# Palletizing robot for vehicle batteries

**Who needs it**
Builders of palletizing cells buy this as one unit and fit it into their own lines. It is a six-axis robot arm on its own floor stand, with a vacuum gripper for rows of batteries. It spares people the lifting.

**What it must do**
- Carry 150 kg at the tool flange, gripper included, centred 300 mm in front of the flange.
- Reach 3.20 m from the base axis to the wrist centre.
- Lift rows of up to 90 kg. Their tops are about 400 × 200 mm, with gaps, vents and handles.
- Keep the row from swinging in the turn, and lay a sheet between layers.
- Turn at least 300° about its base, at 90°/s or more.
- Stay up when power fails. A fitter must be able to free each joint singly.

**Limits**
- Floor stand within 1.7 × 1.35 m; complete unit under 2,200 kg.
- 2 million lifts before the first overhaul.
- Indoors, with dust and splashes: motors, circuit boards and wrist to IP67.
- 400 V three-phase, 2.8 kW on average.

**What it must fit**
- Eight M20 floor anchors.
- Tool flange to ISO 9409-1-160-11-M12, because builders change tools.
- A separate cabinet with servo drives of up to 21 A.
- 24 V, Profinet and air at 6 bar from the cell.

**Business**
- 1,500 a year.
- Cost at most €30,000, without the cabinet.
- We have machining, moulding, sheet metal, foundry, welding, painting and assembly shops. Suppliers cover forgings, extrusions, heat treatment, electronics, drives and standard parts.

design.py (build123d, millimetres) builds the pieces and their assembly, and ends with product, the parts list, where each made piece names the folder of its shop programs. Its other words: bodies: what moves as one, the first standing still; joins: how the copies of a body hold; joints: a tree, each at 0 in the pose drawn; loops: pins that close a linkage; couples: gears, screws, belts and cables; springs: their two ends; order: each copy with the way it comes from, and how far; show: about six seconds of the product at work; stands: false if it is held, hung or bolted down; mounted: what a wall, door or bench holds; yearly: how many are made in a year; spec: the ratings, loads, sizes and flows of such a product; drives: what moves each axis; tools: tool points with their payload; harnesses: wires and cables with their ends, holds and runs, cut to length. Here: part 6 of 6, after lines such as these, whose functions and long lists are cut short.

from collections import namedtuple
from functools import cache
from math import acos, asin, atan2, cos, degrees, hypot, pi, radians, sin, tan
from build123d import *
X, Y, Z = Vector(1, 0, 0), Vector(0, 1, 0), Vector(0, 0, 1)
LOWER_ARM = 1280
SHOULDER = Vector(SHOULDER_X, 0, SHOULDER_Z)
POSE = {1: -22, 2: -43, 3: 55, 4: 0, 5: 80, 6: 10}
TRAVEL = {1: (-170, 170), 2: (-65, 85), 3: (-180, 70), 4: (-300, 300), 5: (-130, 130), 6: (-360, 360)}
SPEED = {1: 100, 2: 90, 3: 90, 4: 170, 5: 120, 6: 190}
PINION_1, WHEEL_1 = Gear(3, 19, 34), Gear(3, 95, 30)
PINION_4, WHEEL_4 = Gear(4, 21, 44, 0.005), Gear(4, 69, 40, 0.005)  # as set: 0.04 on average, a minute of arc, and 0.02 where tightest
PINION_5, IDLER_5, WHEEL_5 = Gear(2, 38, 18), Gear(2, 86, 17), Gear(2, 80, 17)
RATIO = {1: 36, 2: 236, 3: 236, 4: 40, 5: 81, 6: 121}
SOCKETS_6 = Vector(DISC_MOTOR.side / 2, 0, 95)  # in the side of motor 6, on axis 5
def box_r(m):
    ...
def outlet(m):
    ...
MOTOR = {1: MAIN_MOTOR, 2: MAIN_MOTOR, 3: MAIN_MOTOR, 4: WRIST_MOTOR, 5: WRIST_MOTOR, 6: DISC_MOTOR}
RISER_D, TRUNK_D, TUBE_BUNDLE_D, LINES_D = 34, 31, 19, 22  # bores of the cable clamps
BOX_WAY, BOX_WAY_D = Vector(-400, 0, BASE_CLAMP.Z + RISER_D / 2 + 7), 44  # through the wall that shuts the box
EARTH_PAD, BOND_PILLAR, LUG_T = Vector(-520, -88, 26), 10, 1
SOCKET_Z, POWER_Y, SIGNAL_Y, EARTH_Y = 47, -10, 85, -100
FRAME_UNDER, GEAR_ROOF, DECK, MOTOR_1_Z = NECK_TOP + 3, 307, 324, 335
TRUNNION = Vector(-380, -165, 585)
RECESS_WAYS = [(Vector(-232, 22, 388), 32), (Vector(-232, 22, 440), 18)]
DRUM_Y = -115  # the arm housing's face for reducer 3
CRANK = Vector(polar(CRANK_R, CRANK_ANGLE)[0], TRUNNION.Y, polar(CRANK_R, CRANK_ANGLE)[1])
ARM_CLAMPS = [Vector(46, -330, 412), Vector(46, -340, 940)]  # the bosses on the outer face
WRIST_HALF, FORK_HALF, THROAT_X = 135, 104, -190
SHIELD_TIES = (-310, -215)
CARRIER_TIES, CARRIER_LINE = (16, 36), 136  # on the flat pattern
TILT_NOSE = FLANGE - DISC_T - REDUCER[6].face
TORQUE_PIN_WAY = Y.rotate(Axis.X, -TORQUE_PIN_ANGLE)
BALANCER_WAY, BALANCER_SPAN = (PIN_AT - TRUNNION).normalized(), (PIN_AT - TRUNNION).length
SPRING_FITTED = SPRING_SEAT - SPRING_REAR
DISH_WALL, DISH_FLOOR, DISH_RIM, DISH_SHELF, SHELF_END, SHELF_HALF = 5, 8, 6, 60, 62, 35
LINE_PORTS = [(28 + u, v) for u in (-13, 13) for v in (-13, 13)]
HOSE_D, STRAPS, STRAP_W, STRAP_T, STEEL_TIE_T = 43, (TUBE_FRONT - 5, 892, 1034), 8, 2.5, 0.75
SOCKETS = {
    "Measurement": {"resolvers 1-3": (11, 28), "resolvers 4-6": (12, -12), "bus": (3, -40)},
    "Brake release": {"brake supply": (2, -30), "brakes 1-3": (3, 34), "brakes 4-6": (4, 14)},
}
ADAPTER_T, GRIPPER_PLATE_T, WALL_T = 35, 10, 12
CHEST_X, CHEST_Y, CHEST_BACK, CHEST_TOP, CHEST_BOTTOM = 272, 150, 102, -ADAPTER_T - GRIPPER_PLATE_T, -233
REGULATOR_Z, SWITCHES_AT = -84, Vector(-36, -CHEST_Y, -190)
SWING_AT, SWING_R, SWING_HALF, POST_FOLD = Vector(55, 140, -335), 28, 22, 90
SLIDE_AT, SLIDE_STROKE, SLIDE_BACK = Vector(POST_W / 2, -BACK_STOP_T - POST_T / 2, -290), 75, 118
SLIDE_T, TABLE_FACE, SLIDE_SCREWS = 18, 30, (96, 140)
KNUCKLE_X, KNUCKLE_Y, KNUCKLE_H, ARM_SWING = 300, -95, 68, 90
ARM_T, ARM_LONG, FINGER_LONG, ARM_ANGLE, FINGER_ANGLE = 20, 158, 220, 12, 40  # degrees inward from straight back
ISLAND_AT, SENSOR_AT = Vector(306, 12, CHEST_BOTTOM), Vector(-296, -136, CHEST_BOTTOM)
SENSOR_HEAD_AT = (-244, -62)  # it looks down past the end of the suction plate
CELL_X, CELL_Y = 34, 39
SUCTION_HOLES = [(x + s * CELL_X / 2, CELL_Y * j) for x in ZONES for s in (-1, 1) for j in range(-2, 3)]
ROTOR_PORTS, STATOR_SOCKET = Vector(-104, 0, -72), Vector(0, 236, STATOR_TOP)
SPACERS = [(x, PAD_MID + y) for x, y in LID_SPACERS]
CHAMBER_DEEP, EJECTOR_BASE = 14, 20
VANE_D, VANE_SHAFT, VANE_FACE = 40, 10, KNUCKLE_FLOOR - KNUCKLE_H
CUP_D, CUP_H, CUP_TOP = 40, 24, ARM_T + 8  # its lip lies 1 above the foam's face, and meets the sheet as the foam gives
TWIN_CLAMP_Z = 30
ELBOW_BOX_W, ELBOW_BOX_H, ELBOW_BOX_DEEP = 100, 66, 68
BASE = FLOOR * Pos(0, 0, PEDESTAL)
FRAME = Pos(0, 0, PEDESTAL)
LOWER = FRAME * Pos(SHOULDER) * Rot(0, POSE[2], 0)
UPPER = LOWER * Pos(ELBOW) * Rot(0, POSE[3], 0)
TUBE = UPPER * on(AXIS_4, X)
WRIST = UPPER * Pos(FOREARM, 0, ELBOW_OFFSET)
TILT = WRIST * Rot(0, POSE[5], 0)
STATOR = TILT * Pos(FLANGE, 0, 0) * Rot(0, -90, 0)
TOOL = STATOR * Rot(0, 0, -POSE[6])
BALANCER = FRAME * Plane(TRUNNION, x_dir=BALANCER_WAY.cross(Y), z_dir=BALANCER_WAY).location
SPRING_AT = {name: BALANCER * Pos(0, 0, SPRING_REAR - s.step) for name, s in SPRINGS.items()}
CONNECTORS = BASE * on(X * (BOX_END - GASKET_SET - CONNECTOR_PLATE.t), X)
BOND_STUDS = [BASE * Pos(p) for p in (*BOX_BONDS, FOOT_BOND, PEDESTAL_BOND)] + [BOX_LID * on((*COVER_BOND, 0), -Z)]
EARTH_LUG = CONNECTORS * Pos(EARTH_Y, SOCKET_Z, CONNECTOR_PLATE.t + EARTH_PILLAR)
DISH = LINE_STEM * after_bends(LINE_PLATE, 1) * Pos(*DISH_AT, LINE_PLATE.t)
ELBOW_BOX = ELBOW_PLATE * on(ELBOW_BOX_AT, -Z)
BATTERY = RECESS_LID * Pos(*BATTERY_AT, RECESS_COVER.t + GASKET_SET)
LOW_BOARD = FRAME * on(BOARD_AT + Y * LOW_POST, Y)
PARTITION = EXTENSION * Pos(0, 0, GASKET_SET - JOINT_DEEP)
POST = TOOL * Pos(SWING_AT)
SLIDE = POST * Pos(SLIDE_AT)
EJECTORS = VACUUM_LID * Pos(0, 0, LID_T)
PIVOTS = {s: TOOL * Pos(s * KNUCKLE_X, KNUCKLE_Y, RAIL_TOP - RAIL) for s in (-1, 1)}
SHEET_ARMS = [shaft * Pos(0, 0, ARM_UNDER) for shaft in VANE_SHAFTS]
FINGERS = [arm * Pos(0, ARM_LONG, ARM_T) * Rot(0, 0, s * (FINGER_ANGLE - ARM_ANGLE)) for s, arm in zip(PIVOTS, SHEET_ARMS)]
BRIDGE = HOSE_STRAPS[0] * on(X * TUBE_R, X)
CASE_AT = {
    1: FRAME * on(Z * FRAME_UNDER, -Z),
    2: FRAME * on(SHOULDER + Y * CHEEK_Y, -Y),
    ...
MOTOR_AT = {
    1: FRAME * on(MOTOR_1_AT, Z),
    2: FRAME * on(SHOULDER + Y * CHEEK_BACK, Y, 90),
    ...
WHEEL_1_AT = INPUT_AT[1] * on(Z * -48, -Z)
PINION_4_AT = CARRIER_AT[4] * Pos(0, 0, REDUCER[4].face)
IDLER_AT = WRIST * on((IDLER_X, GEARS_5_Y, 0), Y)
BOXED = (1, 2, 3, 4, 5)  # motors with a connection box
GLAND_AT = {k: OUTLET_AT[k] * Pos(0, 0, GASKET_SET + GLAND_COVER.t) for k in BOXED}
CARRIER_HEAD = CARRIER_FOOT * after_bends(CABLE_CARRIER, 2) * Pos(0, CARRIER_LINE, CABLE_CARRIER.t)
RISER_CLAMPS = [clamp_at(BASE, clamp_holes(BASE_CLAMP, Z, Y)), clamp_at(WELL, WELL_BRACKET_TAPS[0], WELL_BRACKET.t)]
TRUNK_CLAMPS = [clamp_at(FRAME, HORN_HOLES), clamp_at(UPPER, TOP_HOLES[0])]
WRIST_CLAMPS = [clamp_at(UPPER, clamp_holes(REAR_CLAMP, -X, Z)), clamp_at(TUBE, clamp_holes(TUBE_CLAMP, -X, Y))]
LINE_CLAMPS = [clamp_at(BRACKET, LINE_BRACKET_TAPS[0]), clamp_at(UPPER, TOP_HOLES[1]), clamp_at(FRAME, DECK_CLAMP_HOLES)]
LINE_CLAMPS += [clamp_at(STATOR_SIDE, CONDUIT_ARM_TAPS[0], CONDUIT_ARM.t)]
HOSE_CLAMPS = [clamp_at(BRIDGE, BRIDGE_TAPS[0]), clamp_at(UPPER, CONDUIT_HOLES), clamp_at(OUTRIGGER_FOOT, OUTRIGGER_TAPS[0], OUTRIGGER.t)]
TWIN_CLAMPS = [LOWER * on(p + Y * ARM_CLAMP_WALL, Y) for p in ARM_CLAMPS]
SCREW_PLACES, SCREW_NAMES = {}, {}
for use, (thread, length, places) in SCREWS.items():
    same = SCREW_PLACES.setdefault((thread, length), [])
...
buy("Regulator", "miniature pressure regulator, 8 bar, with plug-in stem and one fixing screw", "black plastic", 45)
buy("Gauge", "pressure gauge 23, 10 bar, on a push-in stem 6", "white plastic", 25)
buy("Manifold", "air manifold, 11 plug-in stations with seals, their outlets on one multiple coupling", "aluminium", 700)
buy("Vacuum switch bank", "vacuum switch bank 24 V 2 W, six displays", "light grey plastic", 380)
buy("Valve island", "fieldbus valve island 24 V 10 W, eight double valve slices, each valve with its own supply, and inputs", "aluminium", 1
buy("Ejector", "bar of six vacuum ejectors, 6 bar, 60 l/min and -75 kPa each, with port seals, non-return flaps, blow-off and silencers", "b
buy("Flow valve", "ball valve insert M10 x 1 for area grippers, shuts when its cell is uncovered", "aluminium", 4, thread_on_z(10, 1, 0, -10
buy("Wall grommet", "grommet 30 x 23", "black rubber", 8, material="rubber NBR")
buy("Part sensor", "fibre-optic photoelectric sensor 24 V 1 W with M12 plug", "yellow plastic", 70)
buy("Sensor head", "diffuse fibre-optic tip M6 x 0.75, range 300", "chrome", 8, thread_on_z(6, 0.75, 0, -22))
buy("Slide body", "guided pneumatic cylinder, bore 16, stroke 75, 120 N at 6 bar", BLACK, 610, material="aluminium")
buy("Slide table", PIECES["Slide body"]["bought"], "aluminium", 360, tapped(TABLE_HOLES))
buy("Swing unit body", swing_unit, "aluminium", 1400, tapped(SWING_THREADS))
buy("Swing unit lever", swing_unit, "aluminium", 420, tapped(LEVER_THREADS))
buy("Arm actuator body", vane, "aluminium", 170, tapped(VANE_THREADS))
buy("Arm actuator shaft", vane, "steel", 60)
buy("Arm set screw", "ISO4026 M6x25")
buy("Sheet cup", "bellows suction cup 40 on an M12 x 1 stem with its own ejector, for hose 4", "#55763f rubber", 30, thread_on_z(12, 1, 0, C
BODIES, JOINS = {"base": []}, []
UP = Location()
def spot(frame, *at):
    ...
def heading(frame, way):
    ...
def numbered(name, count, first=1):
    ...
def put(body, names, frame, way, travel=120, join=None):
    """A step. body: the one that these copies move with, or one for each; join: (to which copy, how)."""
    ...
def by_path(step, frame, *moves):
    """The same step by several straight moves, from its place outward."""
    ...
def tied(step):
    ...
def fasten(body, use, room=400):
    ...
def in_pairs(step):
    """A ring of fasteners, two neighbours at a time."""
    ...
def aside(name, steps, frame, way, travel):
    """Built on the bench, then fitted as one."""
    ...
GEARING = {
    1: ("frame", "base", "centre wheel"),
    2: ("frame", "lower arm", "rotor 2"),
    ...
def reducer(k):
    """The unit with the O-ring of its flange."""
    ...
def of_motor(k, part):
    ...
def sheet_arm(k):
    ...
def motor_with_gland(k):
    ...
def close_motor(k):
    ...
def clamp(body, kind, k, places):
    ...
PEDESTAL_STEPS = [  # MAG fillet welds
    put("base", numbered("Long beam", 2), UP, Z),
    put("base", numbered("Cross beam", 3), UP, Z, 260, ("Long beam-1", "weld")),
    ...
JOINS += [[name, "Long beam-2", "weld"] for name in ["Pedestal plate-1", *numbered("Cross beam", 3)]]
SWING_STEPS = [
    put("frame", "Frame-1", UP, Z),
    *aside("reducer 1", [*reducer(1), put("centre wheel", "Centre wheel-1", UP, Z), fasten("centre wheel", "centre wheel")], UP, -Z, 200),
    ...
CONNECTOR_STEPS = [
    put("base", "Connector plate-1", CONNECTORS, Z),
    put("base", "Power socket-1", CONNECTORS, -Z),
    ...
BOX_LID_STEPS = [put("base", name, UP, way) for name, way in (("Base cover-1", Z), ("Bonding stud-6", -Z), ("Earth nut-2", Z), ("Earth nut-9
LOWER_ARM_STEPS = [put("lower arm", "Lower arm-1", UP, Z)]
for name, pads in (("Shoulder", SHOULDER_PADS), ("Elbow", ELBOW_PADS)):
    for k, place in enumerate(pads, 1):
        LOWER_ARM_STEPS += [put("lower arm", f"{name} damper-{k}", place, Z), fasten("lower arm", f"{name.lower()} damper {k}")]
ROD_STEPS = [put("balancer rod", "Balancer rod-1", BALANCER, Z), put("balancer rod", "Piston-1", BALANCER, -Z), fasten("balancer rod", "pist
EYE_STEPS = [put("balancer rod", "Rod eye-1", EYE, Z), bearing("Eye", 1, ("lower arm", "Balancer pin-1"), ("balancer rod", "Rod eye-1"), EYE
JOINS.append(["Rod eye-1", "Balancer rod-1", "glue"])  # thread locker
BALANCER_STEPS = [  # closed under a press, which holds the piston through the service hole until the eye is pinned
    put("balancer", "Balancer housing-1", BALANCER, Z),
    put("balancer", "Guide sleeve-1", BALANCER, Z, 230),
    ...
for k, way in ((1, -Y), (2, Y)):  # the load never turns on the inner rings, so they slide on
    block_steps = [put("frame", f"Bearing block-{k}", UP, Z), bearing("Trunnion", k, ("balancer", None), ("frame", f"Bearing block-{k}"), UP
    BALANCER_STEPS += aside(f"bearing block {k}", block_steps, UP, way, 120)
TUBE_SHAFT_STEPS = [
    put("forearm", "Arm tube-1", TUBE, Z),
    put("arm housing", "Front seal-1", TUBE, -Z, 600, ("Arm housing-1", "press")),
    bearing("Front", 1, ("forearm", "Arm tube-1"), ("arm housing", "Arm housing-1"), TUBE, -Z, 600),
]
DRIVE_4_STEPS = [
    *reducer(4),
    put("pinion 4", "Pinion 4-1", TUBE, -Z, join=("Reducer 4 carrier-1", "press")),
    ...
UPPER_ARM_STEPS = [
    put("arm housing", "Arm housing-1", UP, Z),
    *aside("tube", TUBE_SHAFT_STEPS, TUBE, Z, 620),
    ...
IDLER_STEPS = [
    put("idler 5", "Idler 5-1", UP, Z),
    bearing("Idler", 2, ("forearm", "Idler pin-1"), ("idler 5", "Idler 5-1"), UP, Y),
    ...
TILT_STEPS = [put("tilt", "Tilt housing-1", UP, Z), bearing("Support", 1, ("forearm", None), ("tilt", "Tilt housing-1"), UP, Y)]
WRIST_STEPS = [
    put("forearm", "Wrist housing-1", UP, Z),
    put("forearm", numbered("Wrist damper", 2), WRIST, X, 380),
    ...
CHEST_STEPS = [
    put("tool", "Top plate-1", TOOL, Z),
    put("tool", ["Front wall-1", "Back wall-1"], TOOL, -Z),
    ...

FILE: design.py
RAIL_STEPS = [
    put("tool", "Cross rail-2", TOOL, Z),
    put(("tool", "post"), ["Swing unit body-1", "Swing unit lever-1"], TOOL, Y),
    fasten("tool", "swing unit"),
    put("post", "Back stop-1", TOOL, -Y),
    put("post", "Paddle post-1", TOOL, -Y),
    fasten("post", "post"),
    put(("post", "paddle"), ["Slide body-1", "Slide table-1"], TOOL, X, 320),
    fasten("post", "slide"),
    put("paddle", "Paddle-1", TOOL, X, 320),
    fasten("paddle", "paddle"),
    put("tool", "Side rail-1", TOOL, -X),
    put("tool", "Cross rail-1", TOOL, -Y),
    fasten("tool", "left rail"),
    put("tool", "Bumper-1", TOOL, X, 540),
    tied(put("tool", numbered("Bumper tie", 3), TOOL, X, join=("Bumper-1", "tie"))),
    put("tool", "Side rail-2", TOOL, X),
    fasten("tool", "right rail"),
    *(put("tool", f"Rail cap-{k}", TOOL, way, join=("Side rail-2", "press")) for k, way in ((1, -Y), (2, Y))),
    put("tool", "Deck plate-1", TOOL, Z),
    fasten("tool", "rails"),
    *sheet_arm(1),
    *sheet_arm(2),
    fasten("tool", "knuckles"),
    put("tool", "Sensor head-1", TOOL, Z),
    put("tool", "Valve island-1", TOOL, Z),
    put("tool", "Part sensor-1", TOOL, Z),
    fasten("tool", "island"),
    put("tool", numbered("Spacer", 4), TOOL, -Z, 480),
]
JOINS.append(["Bumper-1", "Cross rail-1", "press"])
SUCTION_STEPS = [
    put("tool", "Suction plate-1", TOOL, Z),
    put("tool", numbered("Flow valve", len(SUCTION_HOLES)), TOOL, Z),
    put("tool", "Vacuum lid-1", TOOL, Z),  # on flange sealant
    fasten("tool", "valve plate"),
    put("tool", "Front strip-1", TOOL, -Y),
    fasten("tool", "front strip"),
    put("tool", "Ejector-1", TOOL, Z),
    fasten("tool", "ejector bar"),
    put("tool", "Foam pad-1", TOOL, -Z, join=("Suction plate-1", "glue")),
]
WELL_STEPS = [put("frame", "Well bracket-1", UP, Z), *clamp("frame", "Riser", 2, RISER_CLAMPS)]
LINE_STEPS = [
    put("frame", "Line dish-1", UP, Z),
    put("frame", numbered("Line socket", 2) + numbered("Air fitting", 2), UP, Z),
    put("frame", "Line plate-1", UP, -Z),
    fasten("frame", "line dish"),
    put("frame", "Line bracket-1", UP, -Y),
    fasten("frame", "line plate"),
]
ELBOW_STEPS = [
    put("arm housing", "Elbow bracket-1", UP, Z),
    put("arm housing", "Elbow guard-1", UP, -Y),
    fasten("arm housing", "elbow guard"),
    put("arm housing", "Fieldbus box-1", UP, -Y),
    fasten("arm housing", "elbow box"),
]
ORDER = [
    *PEDESTAL_STEPS,
    *aside("swing unit", SWING_STEPS, UP, Z, 120),
    *in_pairs(put("base", numbered("Foundation washer", 8), UP, Z, 60)),
    *in_pairs(put("base", numbered("Foundation bolt", 8), UP, Z, 110)),
    *aside("connectors", CONNECTOR_STEPS, BASE, -X, 420),
    fasten("base", "connector plate"),
    by_path(put("base", "Base grommet-1", UP, Z, join=("Base-1", "press")), BASE, X * -22, Z * 6, X * -140, Z * 120),
    put("base", numbered("Bonding stud", 5), UP, Z),
    by_path(put("base", "Earth nut-3", UP, Z), BASE, X * 15, Z * 80),
    put("base", numbered("Earth nut", 4, 5), UP, Z),
    *clamp("base", "Riser", 1, RISER_CLAMPS),
    *aside("well clamp", WELL_STEPS, UP, Z, 750),
    fasten("frame", "well bracket"),
    put("frame", "Line clamp-3", UP, Z, 750),
    fasten("frame", "line clamp 3"),
    put("frame", ["Oil coupling-1", "Oil plug-1"], UP, Z, 750),
    put("frame", ["Large grommet-1", "Small grommet-1"], UP, -Y, 60, ("Frame-1", "press")),
    *motor_with_gland(1),
    *aside("reducer 2", reducer(2), UP, -Y, 560),
    fasten("frame", "case 2"),
    *aside("lower arm", LOWER_ARM_STEPS, UP, -Y, 520),
    fasten("lower arm", "carrier 2"),
    by_path(put("lower arm", "Twin clamp-1", LOWER, Z), LOWER, Y * 50, Z * -ARM_CLAMPS[0].Z, Y * -240),
    by_path(put("lower arm", "Twin clamp-2", LOWER, Z), LOWER, Y * 50, Z * (LOWER_ARM - ARM_CLAMPS[1].Z), Y * -240),
    fasten("lower arm", "twin clamps"),
    put("frame", numbered("Oil plug", 2, 2), UP, Y, 160),
    *motor_with_gland(2),
    {"group": "balancer", "steps": BALANCER_STEPS},
    by_path(put(None, "@balancer", UP, Z), UP, Z * 2, X * -240, Z * 120, X * -700),
    put("frame", numbered("Dowel sleeve", 2), UP, Z, 400, ("Frame-1", "press")),
    put("frame", numbered("Block washer", 4), UP, Z, 400),
    fasten("frame", "blocks"),
    by_path(put("lower arm", "Balancer pin-1", UP, Y), UP, Y * 93, X * -105, Z * 135, Vector(-70, 0, 95), Vector(-700, 0, 400)),
    put("lower arm", "Pin sleeve-1", UP, -Y, 260),
    fasten("lower arm", "balancer pin"),
    put("balancer", "Service cap-1", BALANCER, -Z),
    fasten("balancer", "service cap"),
    *aside("upper arm", UPPER_ARM_STEPS, UP, Y, 700),
    fasten("lower arm", "carrier 3"),
    *(put("forearm", name, TUBE, Z) for name in ("Bulkhead gasket-1", "Bulkhead-1")),
    put("forearm", "Extender-1", TUBE, Z),  # both its ends on flange sealant
    fasten("forearm", "extender"),
    *aside("wrist", WRIST_STEPS, TUBE, Z, 120),
    *in_pairs(fasten("forearm", "wrist", 20)),
    put("frame", numbered("Low post", 4), UP, Y, 400),
    put("frame", "Measurement board-1", UP, Y, 400),
    put("frame", numbered("High post", 4), UP, Y, 400),
    put("frame", "Brake release board-1", UP, Y, 400),
    fasten("frame", "boards"),
    *clamp("frame", "Trunk", 1, TRUNK_CLAMPS),
    *clamp("arm housing", "Trunk", 2, TRUNK_CLAMPS),
    *clamp("arm housing", "Wrist", 1, WRIST_CLAMPS),
    by_path(put("forearm", "Bulkhead grommet-1", TUBE, Z, join=("Bulkhead-1", "press")), TUBE, Z * -55, X * -35, Z * -100, X * -200),
    *clamp("forearm", "Wrist", 2, WRIST_CLAMPS),
    put("base", "Earth nut-4", UP, Z),
    *(step for k in MOTOR for step in close_motor(k)),
    put("tilt", "Cable carrier-1", UP, Y, 360),
    fasten("tilt", "cable carrier"),
    put("forearm", "Heat shield-1", UP, Y, 360),
    fasten("forearm", "heat shield"),
    put("forearm", "Cable cover-1", UP, Y, 360),
    fasten("forearm", "cable cover"),  # on flange sealant
    put("forearm", "Side cover-1", UP, -Y, 360),
    fasten("forearm", "side cover"),
    {"group": "base cover", "steps": BOX_LID_STEPS},
    *(by_path(put(body, name, UP, Z), BASE, Z * 30, X * -700) for body, name in (("base", "Base gasket-1"), (None, "@base cover"))),
    fasten("base", "base cover", 100),
    put("frame", "Recess gasket-1", UP, Y, 320),
    put("frame", "Recess cover-1", UP, Y, 320),
    fasten("frame", "recess cover"),
    put("frame", numbered("Button boot", 6), UP, Y, 320, ("Recess cover-1", "press")),
    put("frame", "Button guard-1", UP, Y, 320),
    fasten("frame", "button guard"),
    put("frame", "Battery gasket-1", UP, Y, 320),
    # The battery comes off its lid: it sits on a self-adhesive hook-and-loop pad
    *aside("battery", [put("frame", "Battery lid-1", UP, Y), put("frame", "Battery-1", UP, -Y, join=("Battery lid-1", "glue"))], UP, Y, 320),
    fasten("frame", "battery lid"),
    *aside("line bracket", LINE_STEPS, UP, -Y, 160),
    fasten("frame", "line bracket"),
    fasten("frame", "spare holes"),
    *clamp("frame", "Line", 1, LINE_CLAMPS),
    *clamp("arm housing", "Line", 2, LINE_CLAMPS),
    *clamp("arm housing", "Hose", 2, HOSE_CLAMPS),
    *aside("elbow bracket", ELBOW_STEPS, UP, Y, 520),
    fasten("arm housing", "elbow bracket"),
    tied(put("forearm", "Forearm band-1", UP, Z, join=("Arm tube-1", "tie"))),
    put("forearm", "Conduit bridge-1", BRIDGE, Z),
    tied(put("forearm", numbered("Hose strap", 2), UP, Z, join=("Extender-1", "tie"))),
    *clamp("forearm", "Hose", 1, HOSE_CLAMPS),
    put("forearm", "Conduit outrigger-1", UP, Y),
    fasten("forearm", "outrigger"),
    *clamp("forearm", "Hose", 3, HOSE_CLAMPS),
    *aside("adapter", [put("tool", "Adapter-1", TOOL, Z), put("tool", "Tool dowel-1", TOOL, Z, join=("Adapter-1", "press"))], TOOL, -Z, 120),
    *aside("chest", CHEST_STEPS, TOOL, -Z, 120),
    fasten("tool", "tool"),
    put("tilt", "Torque pin-1", TILT, TORQUE_PIN_WAY, 60),
    *aside("suction frame", [*RAIL_STEPS, *aside("suction body", SUCTION_STEPS, TOOL, -Z, 500), fasten("tool", "spacers")], TOOL, -Z, 160),
    fasten("tool", "deck"),
]
JOINS += [[f"Hose strap-{k}", "Conduit bridge-1", "tie"] for k in (1, 2)]

# ---------------------------------------------------------------- joints and drives


def hinge(name, parent, child, frame, way, at=(0, 0, 0), **more):
    return {"name": name, "type": "hinge", "on": parent, "moves": child, "at": spot(frame, at), "axis": heading(frame, way), **more}


def axis(k, *rest):
    # The robot's own travel. This gripper meets the wrist at 109 degrees of axis 5, its rotary joint at 118
    return hinge(f"axis {k}", *rest, range=[end - POSE[k] for end in TRAVEL[k]])


REACHES = [SHOULDER + CRANK.rotate(Axis.Y, a) - TRUNNION for a in range(TRAVEL[2][0], TRAVEL[2][1] + 1)]
ROCKING = [degrees(asin(BALANCER_WAY.Z) - atan2(r.Z, r.X)) for r in REACHES]
STROKES = [r.length - BALANCER_SPAN for r in REACHES]
JOINTS = [
    axis(1, "base", "frame", FRAME, Z, Z * FRAME_UNDER),
    axis(2, "frame", "lower arm", LOWER, Y),
    axis(3, "lower arm", "arm housing", UPPER, Y, Y * DRUM_Y),
    axis(4, "arm housing", "forearm", TUBE, Z),
    axis(5, "forearm", "tilt", WRIST, Y),
    axis(6, "tilt", "tool", TILT, X, X * TILT_NOSE),
    *(hinge(f"rotor {k}", GEARING[k][0], f"rotor {k}", MOTOR_AT[k], Z) for k in MOTOR),
    hinge("centre wheel", "frame", "centre wheel", WHEEL_1_AT, Z),
    hinge("pinion 4", "arm housing", "pinion 4", PINION_4_AT, -Z),
    hinge("idler 5", "forearm", "idler 5", IDLER_AT, Z),
    hinge("wheel 5", "forearm", "wheel 5", CASE_AT[5], Z),
    hinge("balancer", "frame", "balancer", FRAME, Y, TRUNNION, range=[min(ROCKING) - 0.1, max(ROCKING) + 0.1]),
    {**hinge("balancer rod", "balancer", "balancer rod", BALANCER, Z, range=[min(STROKES) - 0.5, max(STROKES) + 0.5]), "type": "slide"},
    hinge("post", "tool", "post", POST, X, range=[0, POST_FOLD]),
    {**hinge("paddle", "post", "paddle", SLIDE, -Y, range=[0, SLIDE_STROKE]), "type": "slide"},
    *(hinge(f"sheet arm {k}", "tool", f"sheet arm {k}", pivot, Z * -s, Z * -30, range=[0, ARM_SWING]) for k, (s, pivot) in enumerate(PIVOTS.items(), 1)),
]


def geared_to(follows, drive, follower, driver, between):
    return {"follows": follows, "drive": drive, "ratio": -driver.teeth / follower.teeth, "between": between}


def reduced(k, drive):
    between = [f"Reducer {k} input-1", f"Reducer {k} carrier-1"]
    return {"follows": GEARING[k][2], "drive": drive, "ratio": RATIO[k] * (-1 if k in (3, 6) else 1), "between": between, "unit": True}


COUPLES = [
    *(reduced(k, f"axis {k}") for k in (1, 2, 3, 5, 6)),
    geared_to("rotor 1", "centre wheel", PINION_1, WHEEL_1, ["Pinion 1-1", "Centre wheel-1"]),
    geared_to("pinion 4", "axis 4", PINION_4, WHEEL_4, ["Pinion 4-1", "Wheel 4-1"]),
    reduced(4, "pinion 4"),
    geared_to("idler 5", "wheel 5", IDLER_5, WHEEL_5, ["Idler 5-1", "Wheel 5-1"]),
    geared_to("rotor 5", "idler 5", PINION_5, IDLER_5, ["Pinion 5-1", "Idler 5-1"]),
]
# Rated and peak N m at the joint: the motor's torque x ratio x 0.85, or the reducer's rating if that is less.
# With 150 kg on the flange, gripper included, the balancer leaves axis 2 with 5,750 (tool down) to 6,500 (held out): 17 to 19 A.
# Axis 3 carries 4,960 to 5,720: 14 to 17 A. At their drives' 21 A, motors 2 and 3 hold 7,220 without end;
# a reducer's rating is its mean torque for full life.
TORQUE = {1: (3140, 7840), 2: (7000, 17500), 3: (4900, 12250), 4: (1170, 3300), 5: (1225, 3060), 6: (600, 1500)}
DRIVES = [
    {"joint": f"axis {k}", "by": [of_motor(k, "housing"), of_motor(k, "rotor")], "rated": rated, "peak": peak, "speed": SPEED[k], "brake": True}
    for k, (rated, peak) in TORQUE.items()
]
DRIVES.append({"joint": "paddle", "by": ["Slide body-1", "Slide table-1"], "rated": 100, "peak": 120, "speed": 300})
DRIVES.append({"joint": "post", "by": ["Swing unit body-1", "Swing unit lever-1"], "rated": 12, "peak": 15, "speed": 180})
DRIVES += [{"joint": f"sheet arm {k}", "by": [f"Arm actuator body-{k}", f"Arm actuator shaft-{k}"], "rated": 2.4, "peak": 3, "speed": 150} for k in (1, 2)]

# ---------------------------------------------------------------- wiring
# The controller stands in its own cabinet, with the six servo drives, the contactors that its stop
# buttons and gate switches open, and these supplies, each fused there for its cable:
#   400 V three-phase from drive 1, 14 A (35 peak): power socket, screened 4 x 4 cable, motor 1
#   400 V three-phase from drives 2 and 3, 21 A each (55 peak): power socket, screened 4 x 6 cable, motors 2 and 3
#   400 V three-phase from drives 4-6, up to 7 A each (20 peak): power socket, screened 4 x 1 cable, wrist and disc motors
#   24 V 4 A for the brakes, and the release line from the brake contactor: power socket, 4 x 0.75 cable,
#     brake release board, then a 2 x 0.5 cable to each brake; without current the brakes hold
#   24 V 0.2 A and RS-485: signal socket, screened cable, measurement board, then a screened cable to each resolver
#   3.6 V from the battery: the measurement board, which then pulses the resolvers and goes on counting their turns
#   24 V 1 A and fieldbus from the cell: line dish, in and out of the fieldbus box, then with 6 bar air through the rotary joint to the
#     valve island, which drives the ejectors, the blow-off, the side clamp and the sheet arms, and reads the switches and the part sensor
# Every screen is earthed at both ends: on the motor's housing through a pin of its plug, and on the power socket's screen clamps
# or the measurement board, whose posts join it to the frame. The incoming earth ends on the base casting itself.
# Where a bundle passes a gland or a one-hole grommet, glue-lined shrink tube fills the gaps between its cables

BUS_NETS, BATTERY_NETS, BRAKE_SUPPLY_NETS = ["+24V", "BUS_A", "GND", "SCREEN", "BUS_B"], ["VBAT", "GND"], ["0V", "0V", "RELEASE", "+24VB"]
PHASES = {1: (4, 14), 2: (6, 21), 3: (6, 21), 4: (1, 7), 5: (1, 7), 6: (1, 4.5)}  # mm2, and amps without end
EARTH_WIRE = "6 mm2 flex green-yellow"
BRAKE_AMPS = {k: 0.8 if k < 4 else 0.5 for k in MOTOR}


def resolver_nets(k):
    return ["EXC", "GND", f"SIN{k}_P", f"SIN{k}_N", f"COS{k}_P", f"COS{k}_N", "SCREEN"]


def end(copy, kind, frame, at, out, row=None, **more):
    return {"on": copy, "by": kind, "at": spot(frame, at), "out": heading(frame, out), **({"row": heading(frame, row)} if row else {}), **more}


def breakout(frame, at, way, **more):
    return {"at": spot(frame, at), "along": heading(frame, Vector(way)), **more}


def gripped(kind, k, places, bore):
    return breakout(places[k - 1], Z * (bore / 2 + 7), Y, by=f"{kind} clamp-{k}")


def via(frame, *points):
    return [spot(frame, p) for p in points]


def cable(kind, start, stop, nets, first, second, colours, amps):
    cores = [[net, str(a), str(b), colour, 0 if net in ("PE", "SCREEN") else amps] for net, a, b, colour in zip(nets, first, second, colours.split())]
    return {"kind": kind, "from": start, "to": stop, "cores": cores}


def motor_ends(k):
    m = MOTOR[k]
    plugs = {"power": ("Powerpole 2x3", -14, Z), "brake": ("Micro-Fit 2x1", 2, Y), "resolver": ("Micro-Fit 2x4", 15, Y)}
    if k > 3:  # the brake shares the power plug
        plugs = {"power": ("Mini-Fit 2x4", -7, Y), "resolver": ("Micro-Fit 2x4", 11, Y)}
    middle = Vector(18 - box_r(m), 0, outlet(m).Z) if m.box else SOCKETS_6
    ends = {f"{use} {k}": end(of_motor(k, "housing"), kind, MOTOR_AT[k], middle + Y * u, X, row, fitted_in_place=k < 4) for use, (kind, u, row) in plugs.items()}
    if k < 4:
        ends[f"power {k}"].update(amps=45, mm2=6)  # the series' largest contacts
    return ends


def motor_cables(k):
    main, group, n, (mm2, amps) = k < 4, "1-3" if k < 4 else "4-6", (k - 1) % 3, PHASES[k]
    phases, brake = [f"U{k}", f"V{k}", f"W{k}", "PE", "SCREEN"], (f"brake {k}", (1, 2)) if main else (f"power {k}", (4, 8))
    pins = [*range(4 * k - 3, 4 * k + 1), 32 + k], (1, 2, 3, 5, 6)
    return [
        cable(f"4x{mm2} screened robot cable", "power", f"power {k}", phases, *pins, "brown black grey green-yellow screen", amps),
        cable("2x0.5 robot cable", f"brakes {group}", brake[0], [f"BRK{k}", "0V"], (n + 1, n + (4 if main else 5)), brake[1], "red blue", BRAKE_AMPS[k]),
        cable("6x0.14 screened twisted-pair robot cable", f"resolvers {group}", f"resolver {k}", resolver_nets(k), range(7 * n + 1, 99), range(1, 8), "red black yellow blue white green screen", 0.02),
    ]


def on_board(board, ref):
    return {"board": f"{board} board-1", "ref": ref, "out": heading(LOW_BOARD, X), "fitted_in_place": True, "keyed": "colour and labels"}


def lug(stud, out):
    return end(f"Bonding stud-{stud}", "ring M6", BOND_STUDS[stud - 1], Z * BOND_PILLAR, out, Z)


def earth_strap(name, start, stop, length, *points):
    run = ["a", length, *via(BASE, *points), "b"]
    return {"name": name, "after": "Bonding stud-5", "ends": {"a": start, "b": stop}, "runs": [run], "wires": [["PE", "a.1", "b.1", EARTH_WIRE]]}


def sleeved(*run):
    return {"via": list(run), "cover": "sleeve"}


def sealed(*run):
    return {"via": list(run), "cover": "shrink"}


def bundled(*run):
    return {"via": list(run), "cover": "ties"}


def round_axis_5(*points):
    """Points by their radius, their angle from the tool, and y."""
    return via(WRIST, *(Vector(r, y, 0).rotate(Axis.Y, POSE[5] - angle) for r, angle, y in points))


WRIST_COIL = round_axis_5(*((r, 60 * k + 20, 182 - 3 * k) for k, r in zip(range(8, 0, -1), (58, 56, 56, 56, 58, 60, 64, 68))))
MAIN_HARNESS = {
    "name": "Main",
    "after": SCREW_NAMES["wrist clamp 2"][-1],
    "ends": {
        "power": end("Power socket-1", "heavy-duty 38", CONNECTORS, (POWER_Y, SOCKET_Z, 14), Z, X, amps=40, mm2=6, fitted_in_place=True),
        "signal": end("Signal socket-1", "solder", CONNECTORS, (SIGNAL_Y, SOCKET_Z, 12), Z, X, pitch=3),
        "earth": lug(1, Y),
        **{name: on_board(board, f"J{k}") for board in SOCKETS for k, name in enumerate(SOCKETS[board], 1)},
        **{name: plug for k in MOTOR for name, plug in motor_ends(k).items()},
    },
    "holds": {
        **{name: gripped("Riser", k, RISER_CLAMPS, RISER_D) for k, name in enumerate(("base", "well"), 1)},
        **{name: gripped("Trunk", k, TRUNK_CLAMPS, TRUNK_D) for k, name in enumerate(("horn", "top"), 1)},
        **{name: gripped("Wrist", k, WRIST_CLAMPS, TUBE_BUNDLE_D) for k, name in enumerate(("rear", "tube"), 1)},
        **{f"arm {k}": breakout(place, (22, 0, TWIN_CLAMP_Z), Y, by=f"Twin clamp-{k}") for k, place in enumerate(TWIN_CLAMPS, 1)},
        **{f"gland {k}": breakout(GLAND_AT[k], Z * 17, Z, by=f"Main gland-{k}" if k < 4 else f"Wrist gland-{k - 3}") for k in BOXED},
        **{f"tie {k}": breakout(WRIST, (x, WRIST_HALF + 8.5, 0), X, tie="Heat shield-1", after="Heat shield-1") for k, x in enumerate(SHIELD_TIES, 1)},
        **{f"carrier {k}": breakout(CARRIER_HEAD, (x, 0, 7), X, tie="Cable carrier-1", after=SCREW_NAMES["cable carrier"][-1]) for k, x in enumerate(CARRIER_TIES, 1)},
        "deck": gripped("Line", 3, LINE_CLAMPS, LINES_D),
        "box wall": breakout(BASE, BOX_WAY + X * 8, X, by="Base grommet-1"),
        "bulkhead": breakout(PARTITION, Z * 8, Z, by="Bulkhead grommet-1"),
        **{f"{size} grommet": breakout(FRAME, p + Y * 8, Y, by=f"{size.title()} grommet-1") for size, (p, _) in zip(("large", "small"), RECESS_WAYS)},
        "bowl": breakout(FRAME, (135, -35, 400), (0.8, -0.2, -0.55)),
        "left": breakout(FRAME, (190, 200, 450), (0, 1, 0.3)),
        "recess": breakout(FRAME, RECESS_WAYS[0][0] + Y * 45, Y),
        "feed": breakout(FRAME, RECESS_WAYS[1][0] + Y * 45, Y),
        "elbow": breakout(UPPER, (70, 170, 372), (0.2, 1, -0.15)),
        "wrist": breakout(WRIST, (-620, 0, 0), X),
    },
    "runs": [
        ["power", 135, "base"],
        ["power", 105, "earth"],
        ["signal", 220, "base"],
        sealed("base", 48, "box wall"),
        ["box wall", 1190, *via(BASE, (-270, -15, 45), (-150, -140, 35), (35, -205, 25), (195, -85, 25), (115, 30, 35), (10, 12, 130), (0, 0, 280)), "well"],
        bundled("well", 220, *via(FRAME, (15, -8, 425), (70, -22, 445)), "bowl"),
        ["well", 300, *via(FRAME, (-20, -4, 425), (-110, -8, 420), (-205, -22, 430)), "small grommet"],
        sealed("small grommet", 37, "feed"),
        ["feed", 175, *via(FRAME, (-270, 118, 446)), "bus"],
        ["feed", 180, *via(FRAME, (-255, 130, 436), (-310, 148, 440)), "brake supply"],
        bundled("bowl", 255, *via(FRAME, (60, -50, 400), (-20, -74, 352)), "deck", 232, *via(FRAME, (-190, -66, 358)), "large grommet"),
        sealed("large grommet", 38, "recess"),
        *(["recess", 170, *via(FRAME, (-268, 120, z)), f"resolvers {axes}"] for axes, z in (("1-3", 388), ("4-6", 404))),
        *(["recess", 190, *via(FRAME, (-262, 146, z)), f"brakes {axes}"] for axes, z in (("1-3", 382), ("4-6", 398))),
        bundled("bowl", 310, *via(FRAME, (195, -10, 385), (205, 70, 420)), "left"),
        sealed("left", 395, *via(FRAME, (205, 265, 535), (185, 205, 628)), "gland 1"),
        sealed("left", 420, *via(FRAME, (250, 360, 500), (315, 438, 590)), "gland 2"),
        sleeved("bowl", 550, *via(FRAME, (165, -90, 372), (105, -140, 355), (15, -170, 355), (-8, -240, 362), (55, -285, 378)), "horn"),
        sleeved("horn", 860, *via(FRAME, (245, -275, 600), (312, -235, 750)), *via(LOWER, (70, -225, 130), (68, -255, 280)), "arm 1"),
        sleeved("arm 1", 545, "arm 2"),
        sleeved("arm 2", 970, *via(LOWER, (62, -268, 1110), (40, -285, 1250)), *via(UPPER, (-85, -255, 170), (-85, -140, 335)), "top"),
        sleeved("top", 175, "elbow"),
        sealed("elbow", 600, *via(UPPER, (150, 290, 310), (225, 300, 150), (195, 284, 20)), "gland 3"),
        sealed("elbow", 355, *via(UPPER, (85, 300, 330), (88, 345, 245)), "gland 4"),
        sleeved("elbow", 700, *via(UPPER, (35, 290, 350), (-110, 365, 305), (-265, 330, 245)), "rear"),
        ["rear", 1130, *via(UPPER, (-340, 65, 210), (-300, 4, 200)), *via(TUBE, (0, 0, -200), (0, -12, 200)), "tube"],
        ["tube", 126, "bulkhead"],
        bundled("bulkhead", 281, "wrist"),
        sealed("wrist", 270, "gland 5"),
        ["wrist", 375, *via(WRIST, (-470, 45, 32), (-400, 100, 34), (-355, 140, 14)), "tie 1"],
        ["tie 1", 98, "tie 2"],
        ["tie 2", 750, *WRIST_COIL, "carrier 2", CARRIER_TIES[1] - CARRIER_TIES[0], "carrier 1"],
        *(["carrier 1", free, *round_axis_5((36, -35, 167), (18, -70, 135)), plug] for plug, free in zip(motor_ends(6), (153, 146))),
        *([f"gland {k}", (170 if k < 4 else 110) - 5 * ("power" in plug), plug] for k in BOXED for plug in motor_ends(k)),
    ],
    "wires": [["PE", "power.32", "earth.1", EARTH_WIRE]],
    "cables": [
        *(one for k in MOTOR for one in motor_cables(k)),
        cable("4x0.75 robot cable", "power", "brake supply", BRAKE_SUPPLY_NETS, range(27, 31), range(1, 5), "red white blue black", 4),
        cable("4x0.25 screened robot cable", "signal", "bus", BUS_NETS, range(1, 6), range(1, 6), "red yellow blue screen green", 0.2),
    ],
}

EARTH_STRAPS = [
    earth_strap("Plate earth", lug(2, -X), end("Earth stud-1", "ring M6", EARTH_LUG, (0, 0, 0), X, Z), 70),
    earth_strap("Cover earth", lug(3, X), lug(6, -X), 210, (-430, -100, 45), (-470, -105, 68), (-505, -75, 78)),
    earth_strap("Pedestal earth", lug(4, -X), lug(5, -X), 220, (-400, 270, 25)),
]
BATTERY_HARNESS = {
    "name": "Battery",
    "after": SCREW_NAMES["boards"][-1],
    "ends": {"board": {"board": "Measurement board-1", "ref": "J4"}, "cell": end("Battery-1", "lead", BATTERY, (27, 0, -9), X, Y, pitch=3)},
    "runs": [["board", 200, *via(FRAME, (-330, 125, 474), (-232, 140, 468)), "cell"]],
    "wires": [[net, f"board.{k}", f"cell.{k}", f"AWG24 {colour}", 0.01] for k, (net, colour) in enumerate(zip(BATTERY_NETS, ("red", "black")), 1)],
}


def island(kind, y, z):
    return end("Valve island-1", kind, TOOL, ISLAND_AT + Vector(-30, y, z), -X, Y, fitted_in_place=True, keyed="coding and labels")


def island_socket(kind, k):
    return island(kind, 24 * k - 48, 64)


def island_coupling(k):
    return island("fitting", 40 * k - 40, 42)


def island_port(k):
    return island("fitting", 20 * k - 50, 22)


def rotor_port(kind, k):
    return end("Rotary joint rotor-1", kind, TOOL, ROTOR_PORTS + Y * (24 * k - 36), X, Y, fitted_in_place=True, keyed="coding and labels")


def manifold_port(x):
    return end("Manifold-1", "fitting", TOOL, (x, WALL_T + 24 - CHEST_Y, REGULATOR_Z), Y)


def line(kind, d, start, stop, **more):
    return {"kind": kind, "d": d, "from": start, "to": stop, **more}


def jumper(name, kind, d, start, stop, length, *points, count=1):
    """Ready-made cables or hoses that run side by side on the gripper."""
    run = ["a", length, *via(TOOL, *points), "b"]
    return {"name": name, "ends": {"a": start, "b": stop}, "runs": [run], "cables": [line(kind, d, "a", "b") for _ in range(count)]}


def sheet_arm_lines(k, s, feed):
    """Two hoses to the actuator, and one along the arm to the cup."""
    x, y = spacer = max(SPACERS, key=lambda p: s * p[0] + p[1])
    arm, finger = SHEET_ARMS[k - 1], FINGERS[k - 1]
    return {
        "name": f"Sheet arm air {k}",
        "after": "Spacer-4",
        "ends": {
            "valves": island_port(2 * k - 2),
            "actuator": end(f"Arm actuator body-{k}", "fitting", PIVOTS[s], (0, VANE_D / 2, -37), Y, Z),
            "cup": end(f"Sheet cup-{k}", "fitting", finger, (0, FINGER_LONG, CUP_TOP), Z),
        },
        "holds": {
            "spacer": breakout(TOOL, (x + s * 13.5, y + 13.5, -284), Z, tie=f"Spacer-{SPACERS.index(spacer) + 1}"),
            "finger": breakout(finger, (0, 50, ARM_T + 2), Y, tie=f"Sheet finger-{k}"),
        },
        "runs": [
            ["valves", feed, *via(TOOL, (160, -10 - 20 * s, -215), (s * 170, 5, -248), (s * 210, 3, -254)), "spacer", 135, "actuator"],
            ["spacer", 305, *via(TOOL, (s * 300, -20, -312), (s * 345, 10, -320), (s * 310, 45, -325)), "finger", 200, "cup"],
        ],
        "cables": [line("black PU air hose", 4, "valves", to) for to in ("actuator", "actuator", "cup")],
    }


LINE_INLETS = {"bus": ("Line socket-1", "M12 4"), "24 V": ("Line socket-2", "M12 5"), "air 1": ("Air fitting-1", "fitting"), "air 2": ("Air fitting-2", "fitting")}
BOX_SOCKETS = {"24 V in": ("M12 5", -13, 29), "bus in": ("M12 4", 13, 29), "bus out": ("M12 4", -13, 55), "24 V out": ("M12 5", 13, 55)}
# The conduit's S holds the length that winds round the forearm as axis 4 turns. Beyond the bridge it keeps its shape:
# it ends beside the wrist, where the lines go on in a braid and twist along axis 5
CONDUIT_S = [(300, 220, 375), (320, 370, 320), (350, 440, 185), (410, 410, 45), (560, 330, -25), (740, 220, 20)]
CONDUIT_WRIST = [(-520, 215, -160), (-425, 270, -166), (-320, 320, -132)]
TOOL_LINES = {
    "name": "Tool lines",
    "ends": {
        **{name: end(*inlet, DISH, (*port, DISH_SHELF - 12), -Z, fitted_in_place=True) for (name, inlet), port in zip(LINE_INLETS.items(), LINE_PORTS)},
        **{f"box {use}": end("Fieldbus box-1", kind, ELBOW_BOX, (x, -ELBOW_BOX_H / 2, z), -Y, X, fitted_in_place=True, keyed="coding and labels") for use, (kind, x, z) in BOX_SOCKETS.items()},
        "wrist": end("Rotary joint stator-1", "heavy-duty 10", STATOR, STATOR_SOCKET, Z, Y, fitted_in_place=True),  # with air and bus modules
    },
    "holds": {
        **{name: gripped("Line", k, LINE_CLAMPS, LINES_D) for k, name in enumerate(("bracket", "top"), 1)},
        **{f"arm {k}": breakout(place, (-22, 0, TWIN_CLAMP_Z), Y, by=f"Twin clamp-{k}") for k, place in enumerate(TWIN_CLAMPS, 1)},
        **{name: gripped("Hose", k, HOSE_CLAMPS, HOSE_D) for k, name in enumerate(("bridge", "conduit", "mouth"), 1)},
        "cheek": gripped("Line", 4, LINE_CLAMPS, LINES_D),
        "inlets": breakout(FRAME, (-350, -462, 698), (1, 0, -0.5)),
        **{f"box {way}": breakout(UPPER, at, (1, 0.1, -0.2)) for way, at in (("in", (40, -50, -394)), ("out", (56, -76, -400)))},
    },
    "runs": [
        *([name, free, "inlets"] for name, free in zip(LINE_INLETS, (195, 205, 200, 210))),
        bundled("inlets", 356, *via(FRAME, (-204, -452, 672)), "bracket"),
        ["bracket", 880, *via(FRAME, (150, -410, 650), (245, -345, 640), (272, -270, 720)), *via(LOWER, (-15, -235, 90), (22, -255, 280)), "arm 1"],
        bundled("arm 1", 545, "arm 2"),
        ["arm 2", 1050, *via(LOWER, (15, -268, 1110)), *via(UPPER, (0, -285, -54), (-60, -280, 86), (-45, -225, 245), (46, -140, 365)), "top"],
        ["top", 135, "conduit"],
        bundled("top", 1190, *via(UPPER, (205, 45, 378), (195, 130, 385), (235, 215, 340), (305, 250, 230), (295, 225, -10), (240, 105, -215), (160, -5, -335)), "box in"),
        *([f"box {use.split()[-1]}", free, f"box {use}"] for use, free in zip(BOX_SOCKETS, (135, 120, 155, 135))),
        bundled("box out", 1115, *via(UPPER, (175, -35, -345), (262, 110, -160), (295, 195, 60), (240, 190, 250), (178, 125, 350), (195, 58, 366)), "conduit"),
        {"via": ["conduit", 1370, *via(UPPER, *CONDUIT_S), "bridge"], "cover": "conduit 36"},
        {"via": ["bridge", 485, *via(WRIST, *CONDUIT_WRIST), "mouth"], "cover": "conduit 36"},
        {"via": ["mouth", 380, *via(WRIST, (-120, 440, -58), (-35, 445, -18), (0, 375, 0)), "cheek"], "cover": "braid"},
        ["cheek", 170, "wrist"],
    ],
    "cables": [
        line("green Profinet torsion cable", 6.5, "bus", "box bus in"),
        line("black Profinet torsion cable", 6.5, "box bus out", "wrist"),
        line("5x0.75 robot cable", 7, "24 V", "box 24 V in", amps=1),
        line("5x0.75 robot cable", 7, "box 24 V out", "wrist", amps=1),
        line("blue PU air hose", 10, "air 1", "wrist"),
        line("blue PU air hose", 10, "air 2", "wrist"),
    ],
}
# A multi-way hose has one way for each regulator, ejector or zone, and a multiple coupling at each end
GRIPPER_LINES = [
    jumper("Island bus", "green Profinet cable", 6.5, rotor_port("M12 4", 2), island_socket("M12 4", 2), 330),
    jumper("Island supply", "5x0.75 robot cable", 7, rotor_port("M12 5", 3), island_socket("M12 5", 3), 330),
    jumper("Pilot air", "blue PU air hose", 6, rotor_port("fitting", 1), island_coupling(2), 425),
    jumper("Manifold air", "blue PU air hose", 10, rotor_port("fitting", 0), manifold_port(0), 150),
    jumper("Regulated air", "blue 11-way PU air hose", 17, manifold_port(130), island_coupling(1), 255),
    jumper("Ejector air", "blue 7-way PU air hose", 14, island_coupling(0), end("Ejector-1", "fitting", EJECTORS, (2 * CELL_X, 0, EJECTOR_BASE), Z), 275),
    jumper("Vacuum sense", "black 6-way PU air hose", 9, end("Ejector-1", "fitting", EJECTORS, Z * EJECTOR_BASE, Z), end("Vacuum switch bank-1", "fitting", TOOL, SWITCHES_AT + Vector(36, -36, 15), Z), 275, (8, -80, -175), (14, -140, -138)),
    jumper("Swing air", "black PU air hose", 4, island_port(4), end("Swing unit body-1", "fitting", POST, (-8, -SWING_R, 32), -Y, X), 385, (120, 10, -215), (50, 5, -270), (47, 55, -303), count=2),
    jumper("Paddle air", "black PU air hose", 4, island_port(5), end("Slide body-1", "fitting", SLIDE, (SLIDE_T / 2, 0, 155), Z, Y), 655, (170, 40, -215), (112, 15, -270), (104, 65, -305), (100, 112, -365), count=2),
    sheet_arm_lines(1, -1, 555),
    sheet_arm_lines(2, 1, 270),
    {
        "name": "Paddle switch",
        "after": "Spacer-4",
        "ends": {"a": island_socket("M12 4", 4), "b": end("Slide body-1", "lead", SLIDE, (7, -20, 2), Z)},
        "holds": {"spacer": breakout(TOOL, (SPACERS[3][0] - 17.5, SPACERS[3][1], -274), Z, tie="Spacer-4")},
        "runs": [["a", 185, *via(TOOL, (180, 25, -195), (175, -5, -240)), "spacer", 525, *via(TOOL, (165, 0, -305), (100, 42, -312), (88, 85, -370), (68, 88, -480)), "b"]],
        "cables": [line("yellow PUR robot cable", 5, "a", "b")],
    },
    jumper("Vacuum switches", "yellow PUR sensor cable", 5, island_socket("M12 8", 0), end("Vacuum switch bank-1", "lead", TOOL, SWITCHES_AT + Vector(-54, -24, 15), Z), 425, (60, -70, -150), (4, -145, -140), (-35, -185, -135)),
    jumper("Part sensor", "brown PUR sensor cable", 5, island_socket("M12 4", 1), end("Part sensor-1", "M12 4", TOOL, SENSOR_AT + Vector(-84, 0, 30), -X), 850, (0, -30, -195), (-270, -35, -190), (-440, -65, -175), (-480, -105, -180)),
    jumper("Sensor fibre", "black plastic fibre", 2.2, end("Part sensor-1", "fitting", TOOL, SENSOR_AT + Vector(-18, 9, 30), Y), end("Sensor head-1", "lead", TOOL, (*SENSOR_HEAD_AT, CHEST_BOTTOM + 8), Z), 175, (-305, -75, -180), (-268, -62, -168)),
]
HARNESSES = [MAIN_HARNESS, *EARTH_STRAPS, BATTERY_HARNESS, TOOL_LINES, *GRIPPER_LINES]

PEDESTAL_KG, GRIPPER_KG = 420, 60

product = {
    "name": "Six-axis palletizing robot, 150 kg, 3.20 m",
    "yearly": 1500,
    "pieces": PIECES,
    "bodies": BODIES,
    "joins": JOINS,
    "joints": JOINTS,
    "couples": COUPLES,
    "loops": [{"between": ["balancer rod", "lower arm"], "at": spot(LOWER, CRANK), "axis": [0, 1, 0]}],
    "springs": [
        {"copy": f"{name} spring-1", "from": ["balancer rod", spot(place, 0, 0, 0)], "to": ["balancer", spot(place, Z * SPRING_FITTED)]}
        for name, place in SPRING_AT.items()
    ],
    "drives": DRIVES,
    "tools": [{"on": "Tool disc-1", "at": spot(TOOL, Z * -300), "payload_kg": 150}],
    "harnesses": HARNESSES,
    "order": ORDER,
    "stands": False,
    "mounted": numbered("Shoe", 4),  # on eight M20 floor anchors
    "show": [
        {"move": {"axis 2": 72, "axis 3": -36, "axis 5": -38, "axis 6": -10, "post": POST_FOLD}, "seconds": 1.3},
        {"move": {"axis 2": 55, "axis 3": -42, "axis 5": -15, "post": 0}, "seconds": 0.8},
        {"move": {"paddle": SLIDE_STROKE}, "seconds": 0.4},
        {"move": {"axis 1": 80, "axis 2": 62, "axis 3": -54, "axis 5": -10, "axis 6": 80}, "seconds": 1.3},
        {"move": {"paddle": 0}, "seconds": 0.4},
        {"move": {"axis 2": 84, "axis 3": -56, "axis 5": -30, "post": POST_FOLD}, "seconds": 0.8},
        {"move": {"axis 1": 40, "axis 2": 35, "axis 3": -50, "axis 4": 45, "axis 5": -25, "axis 6": -25, "sheet arm 1": ARM_SWING, "sheet arm 2": ARM_SWING}, "seconds": 1.1},
        {"move": {**{f"axis {k}": 0 for k in POSE}, "post": 0, "sheet arm 1": 0, "sheet arm 2": 0}, "seconds": 1.1},
    ],
    "spec": {
        "grams": 1000 * (1280 + PEDESTAL_KG + GRIPPER_KG),
        "volts": 400,
        "watts": 2800,
        "ip": 67,  # base box, board recess, motors and wrist are sealed; behind the bulkhead the arm tube holds only jacketed cable
    },
}
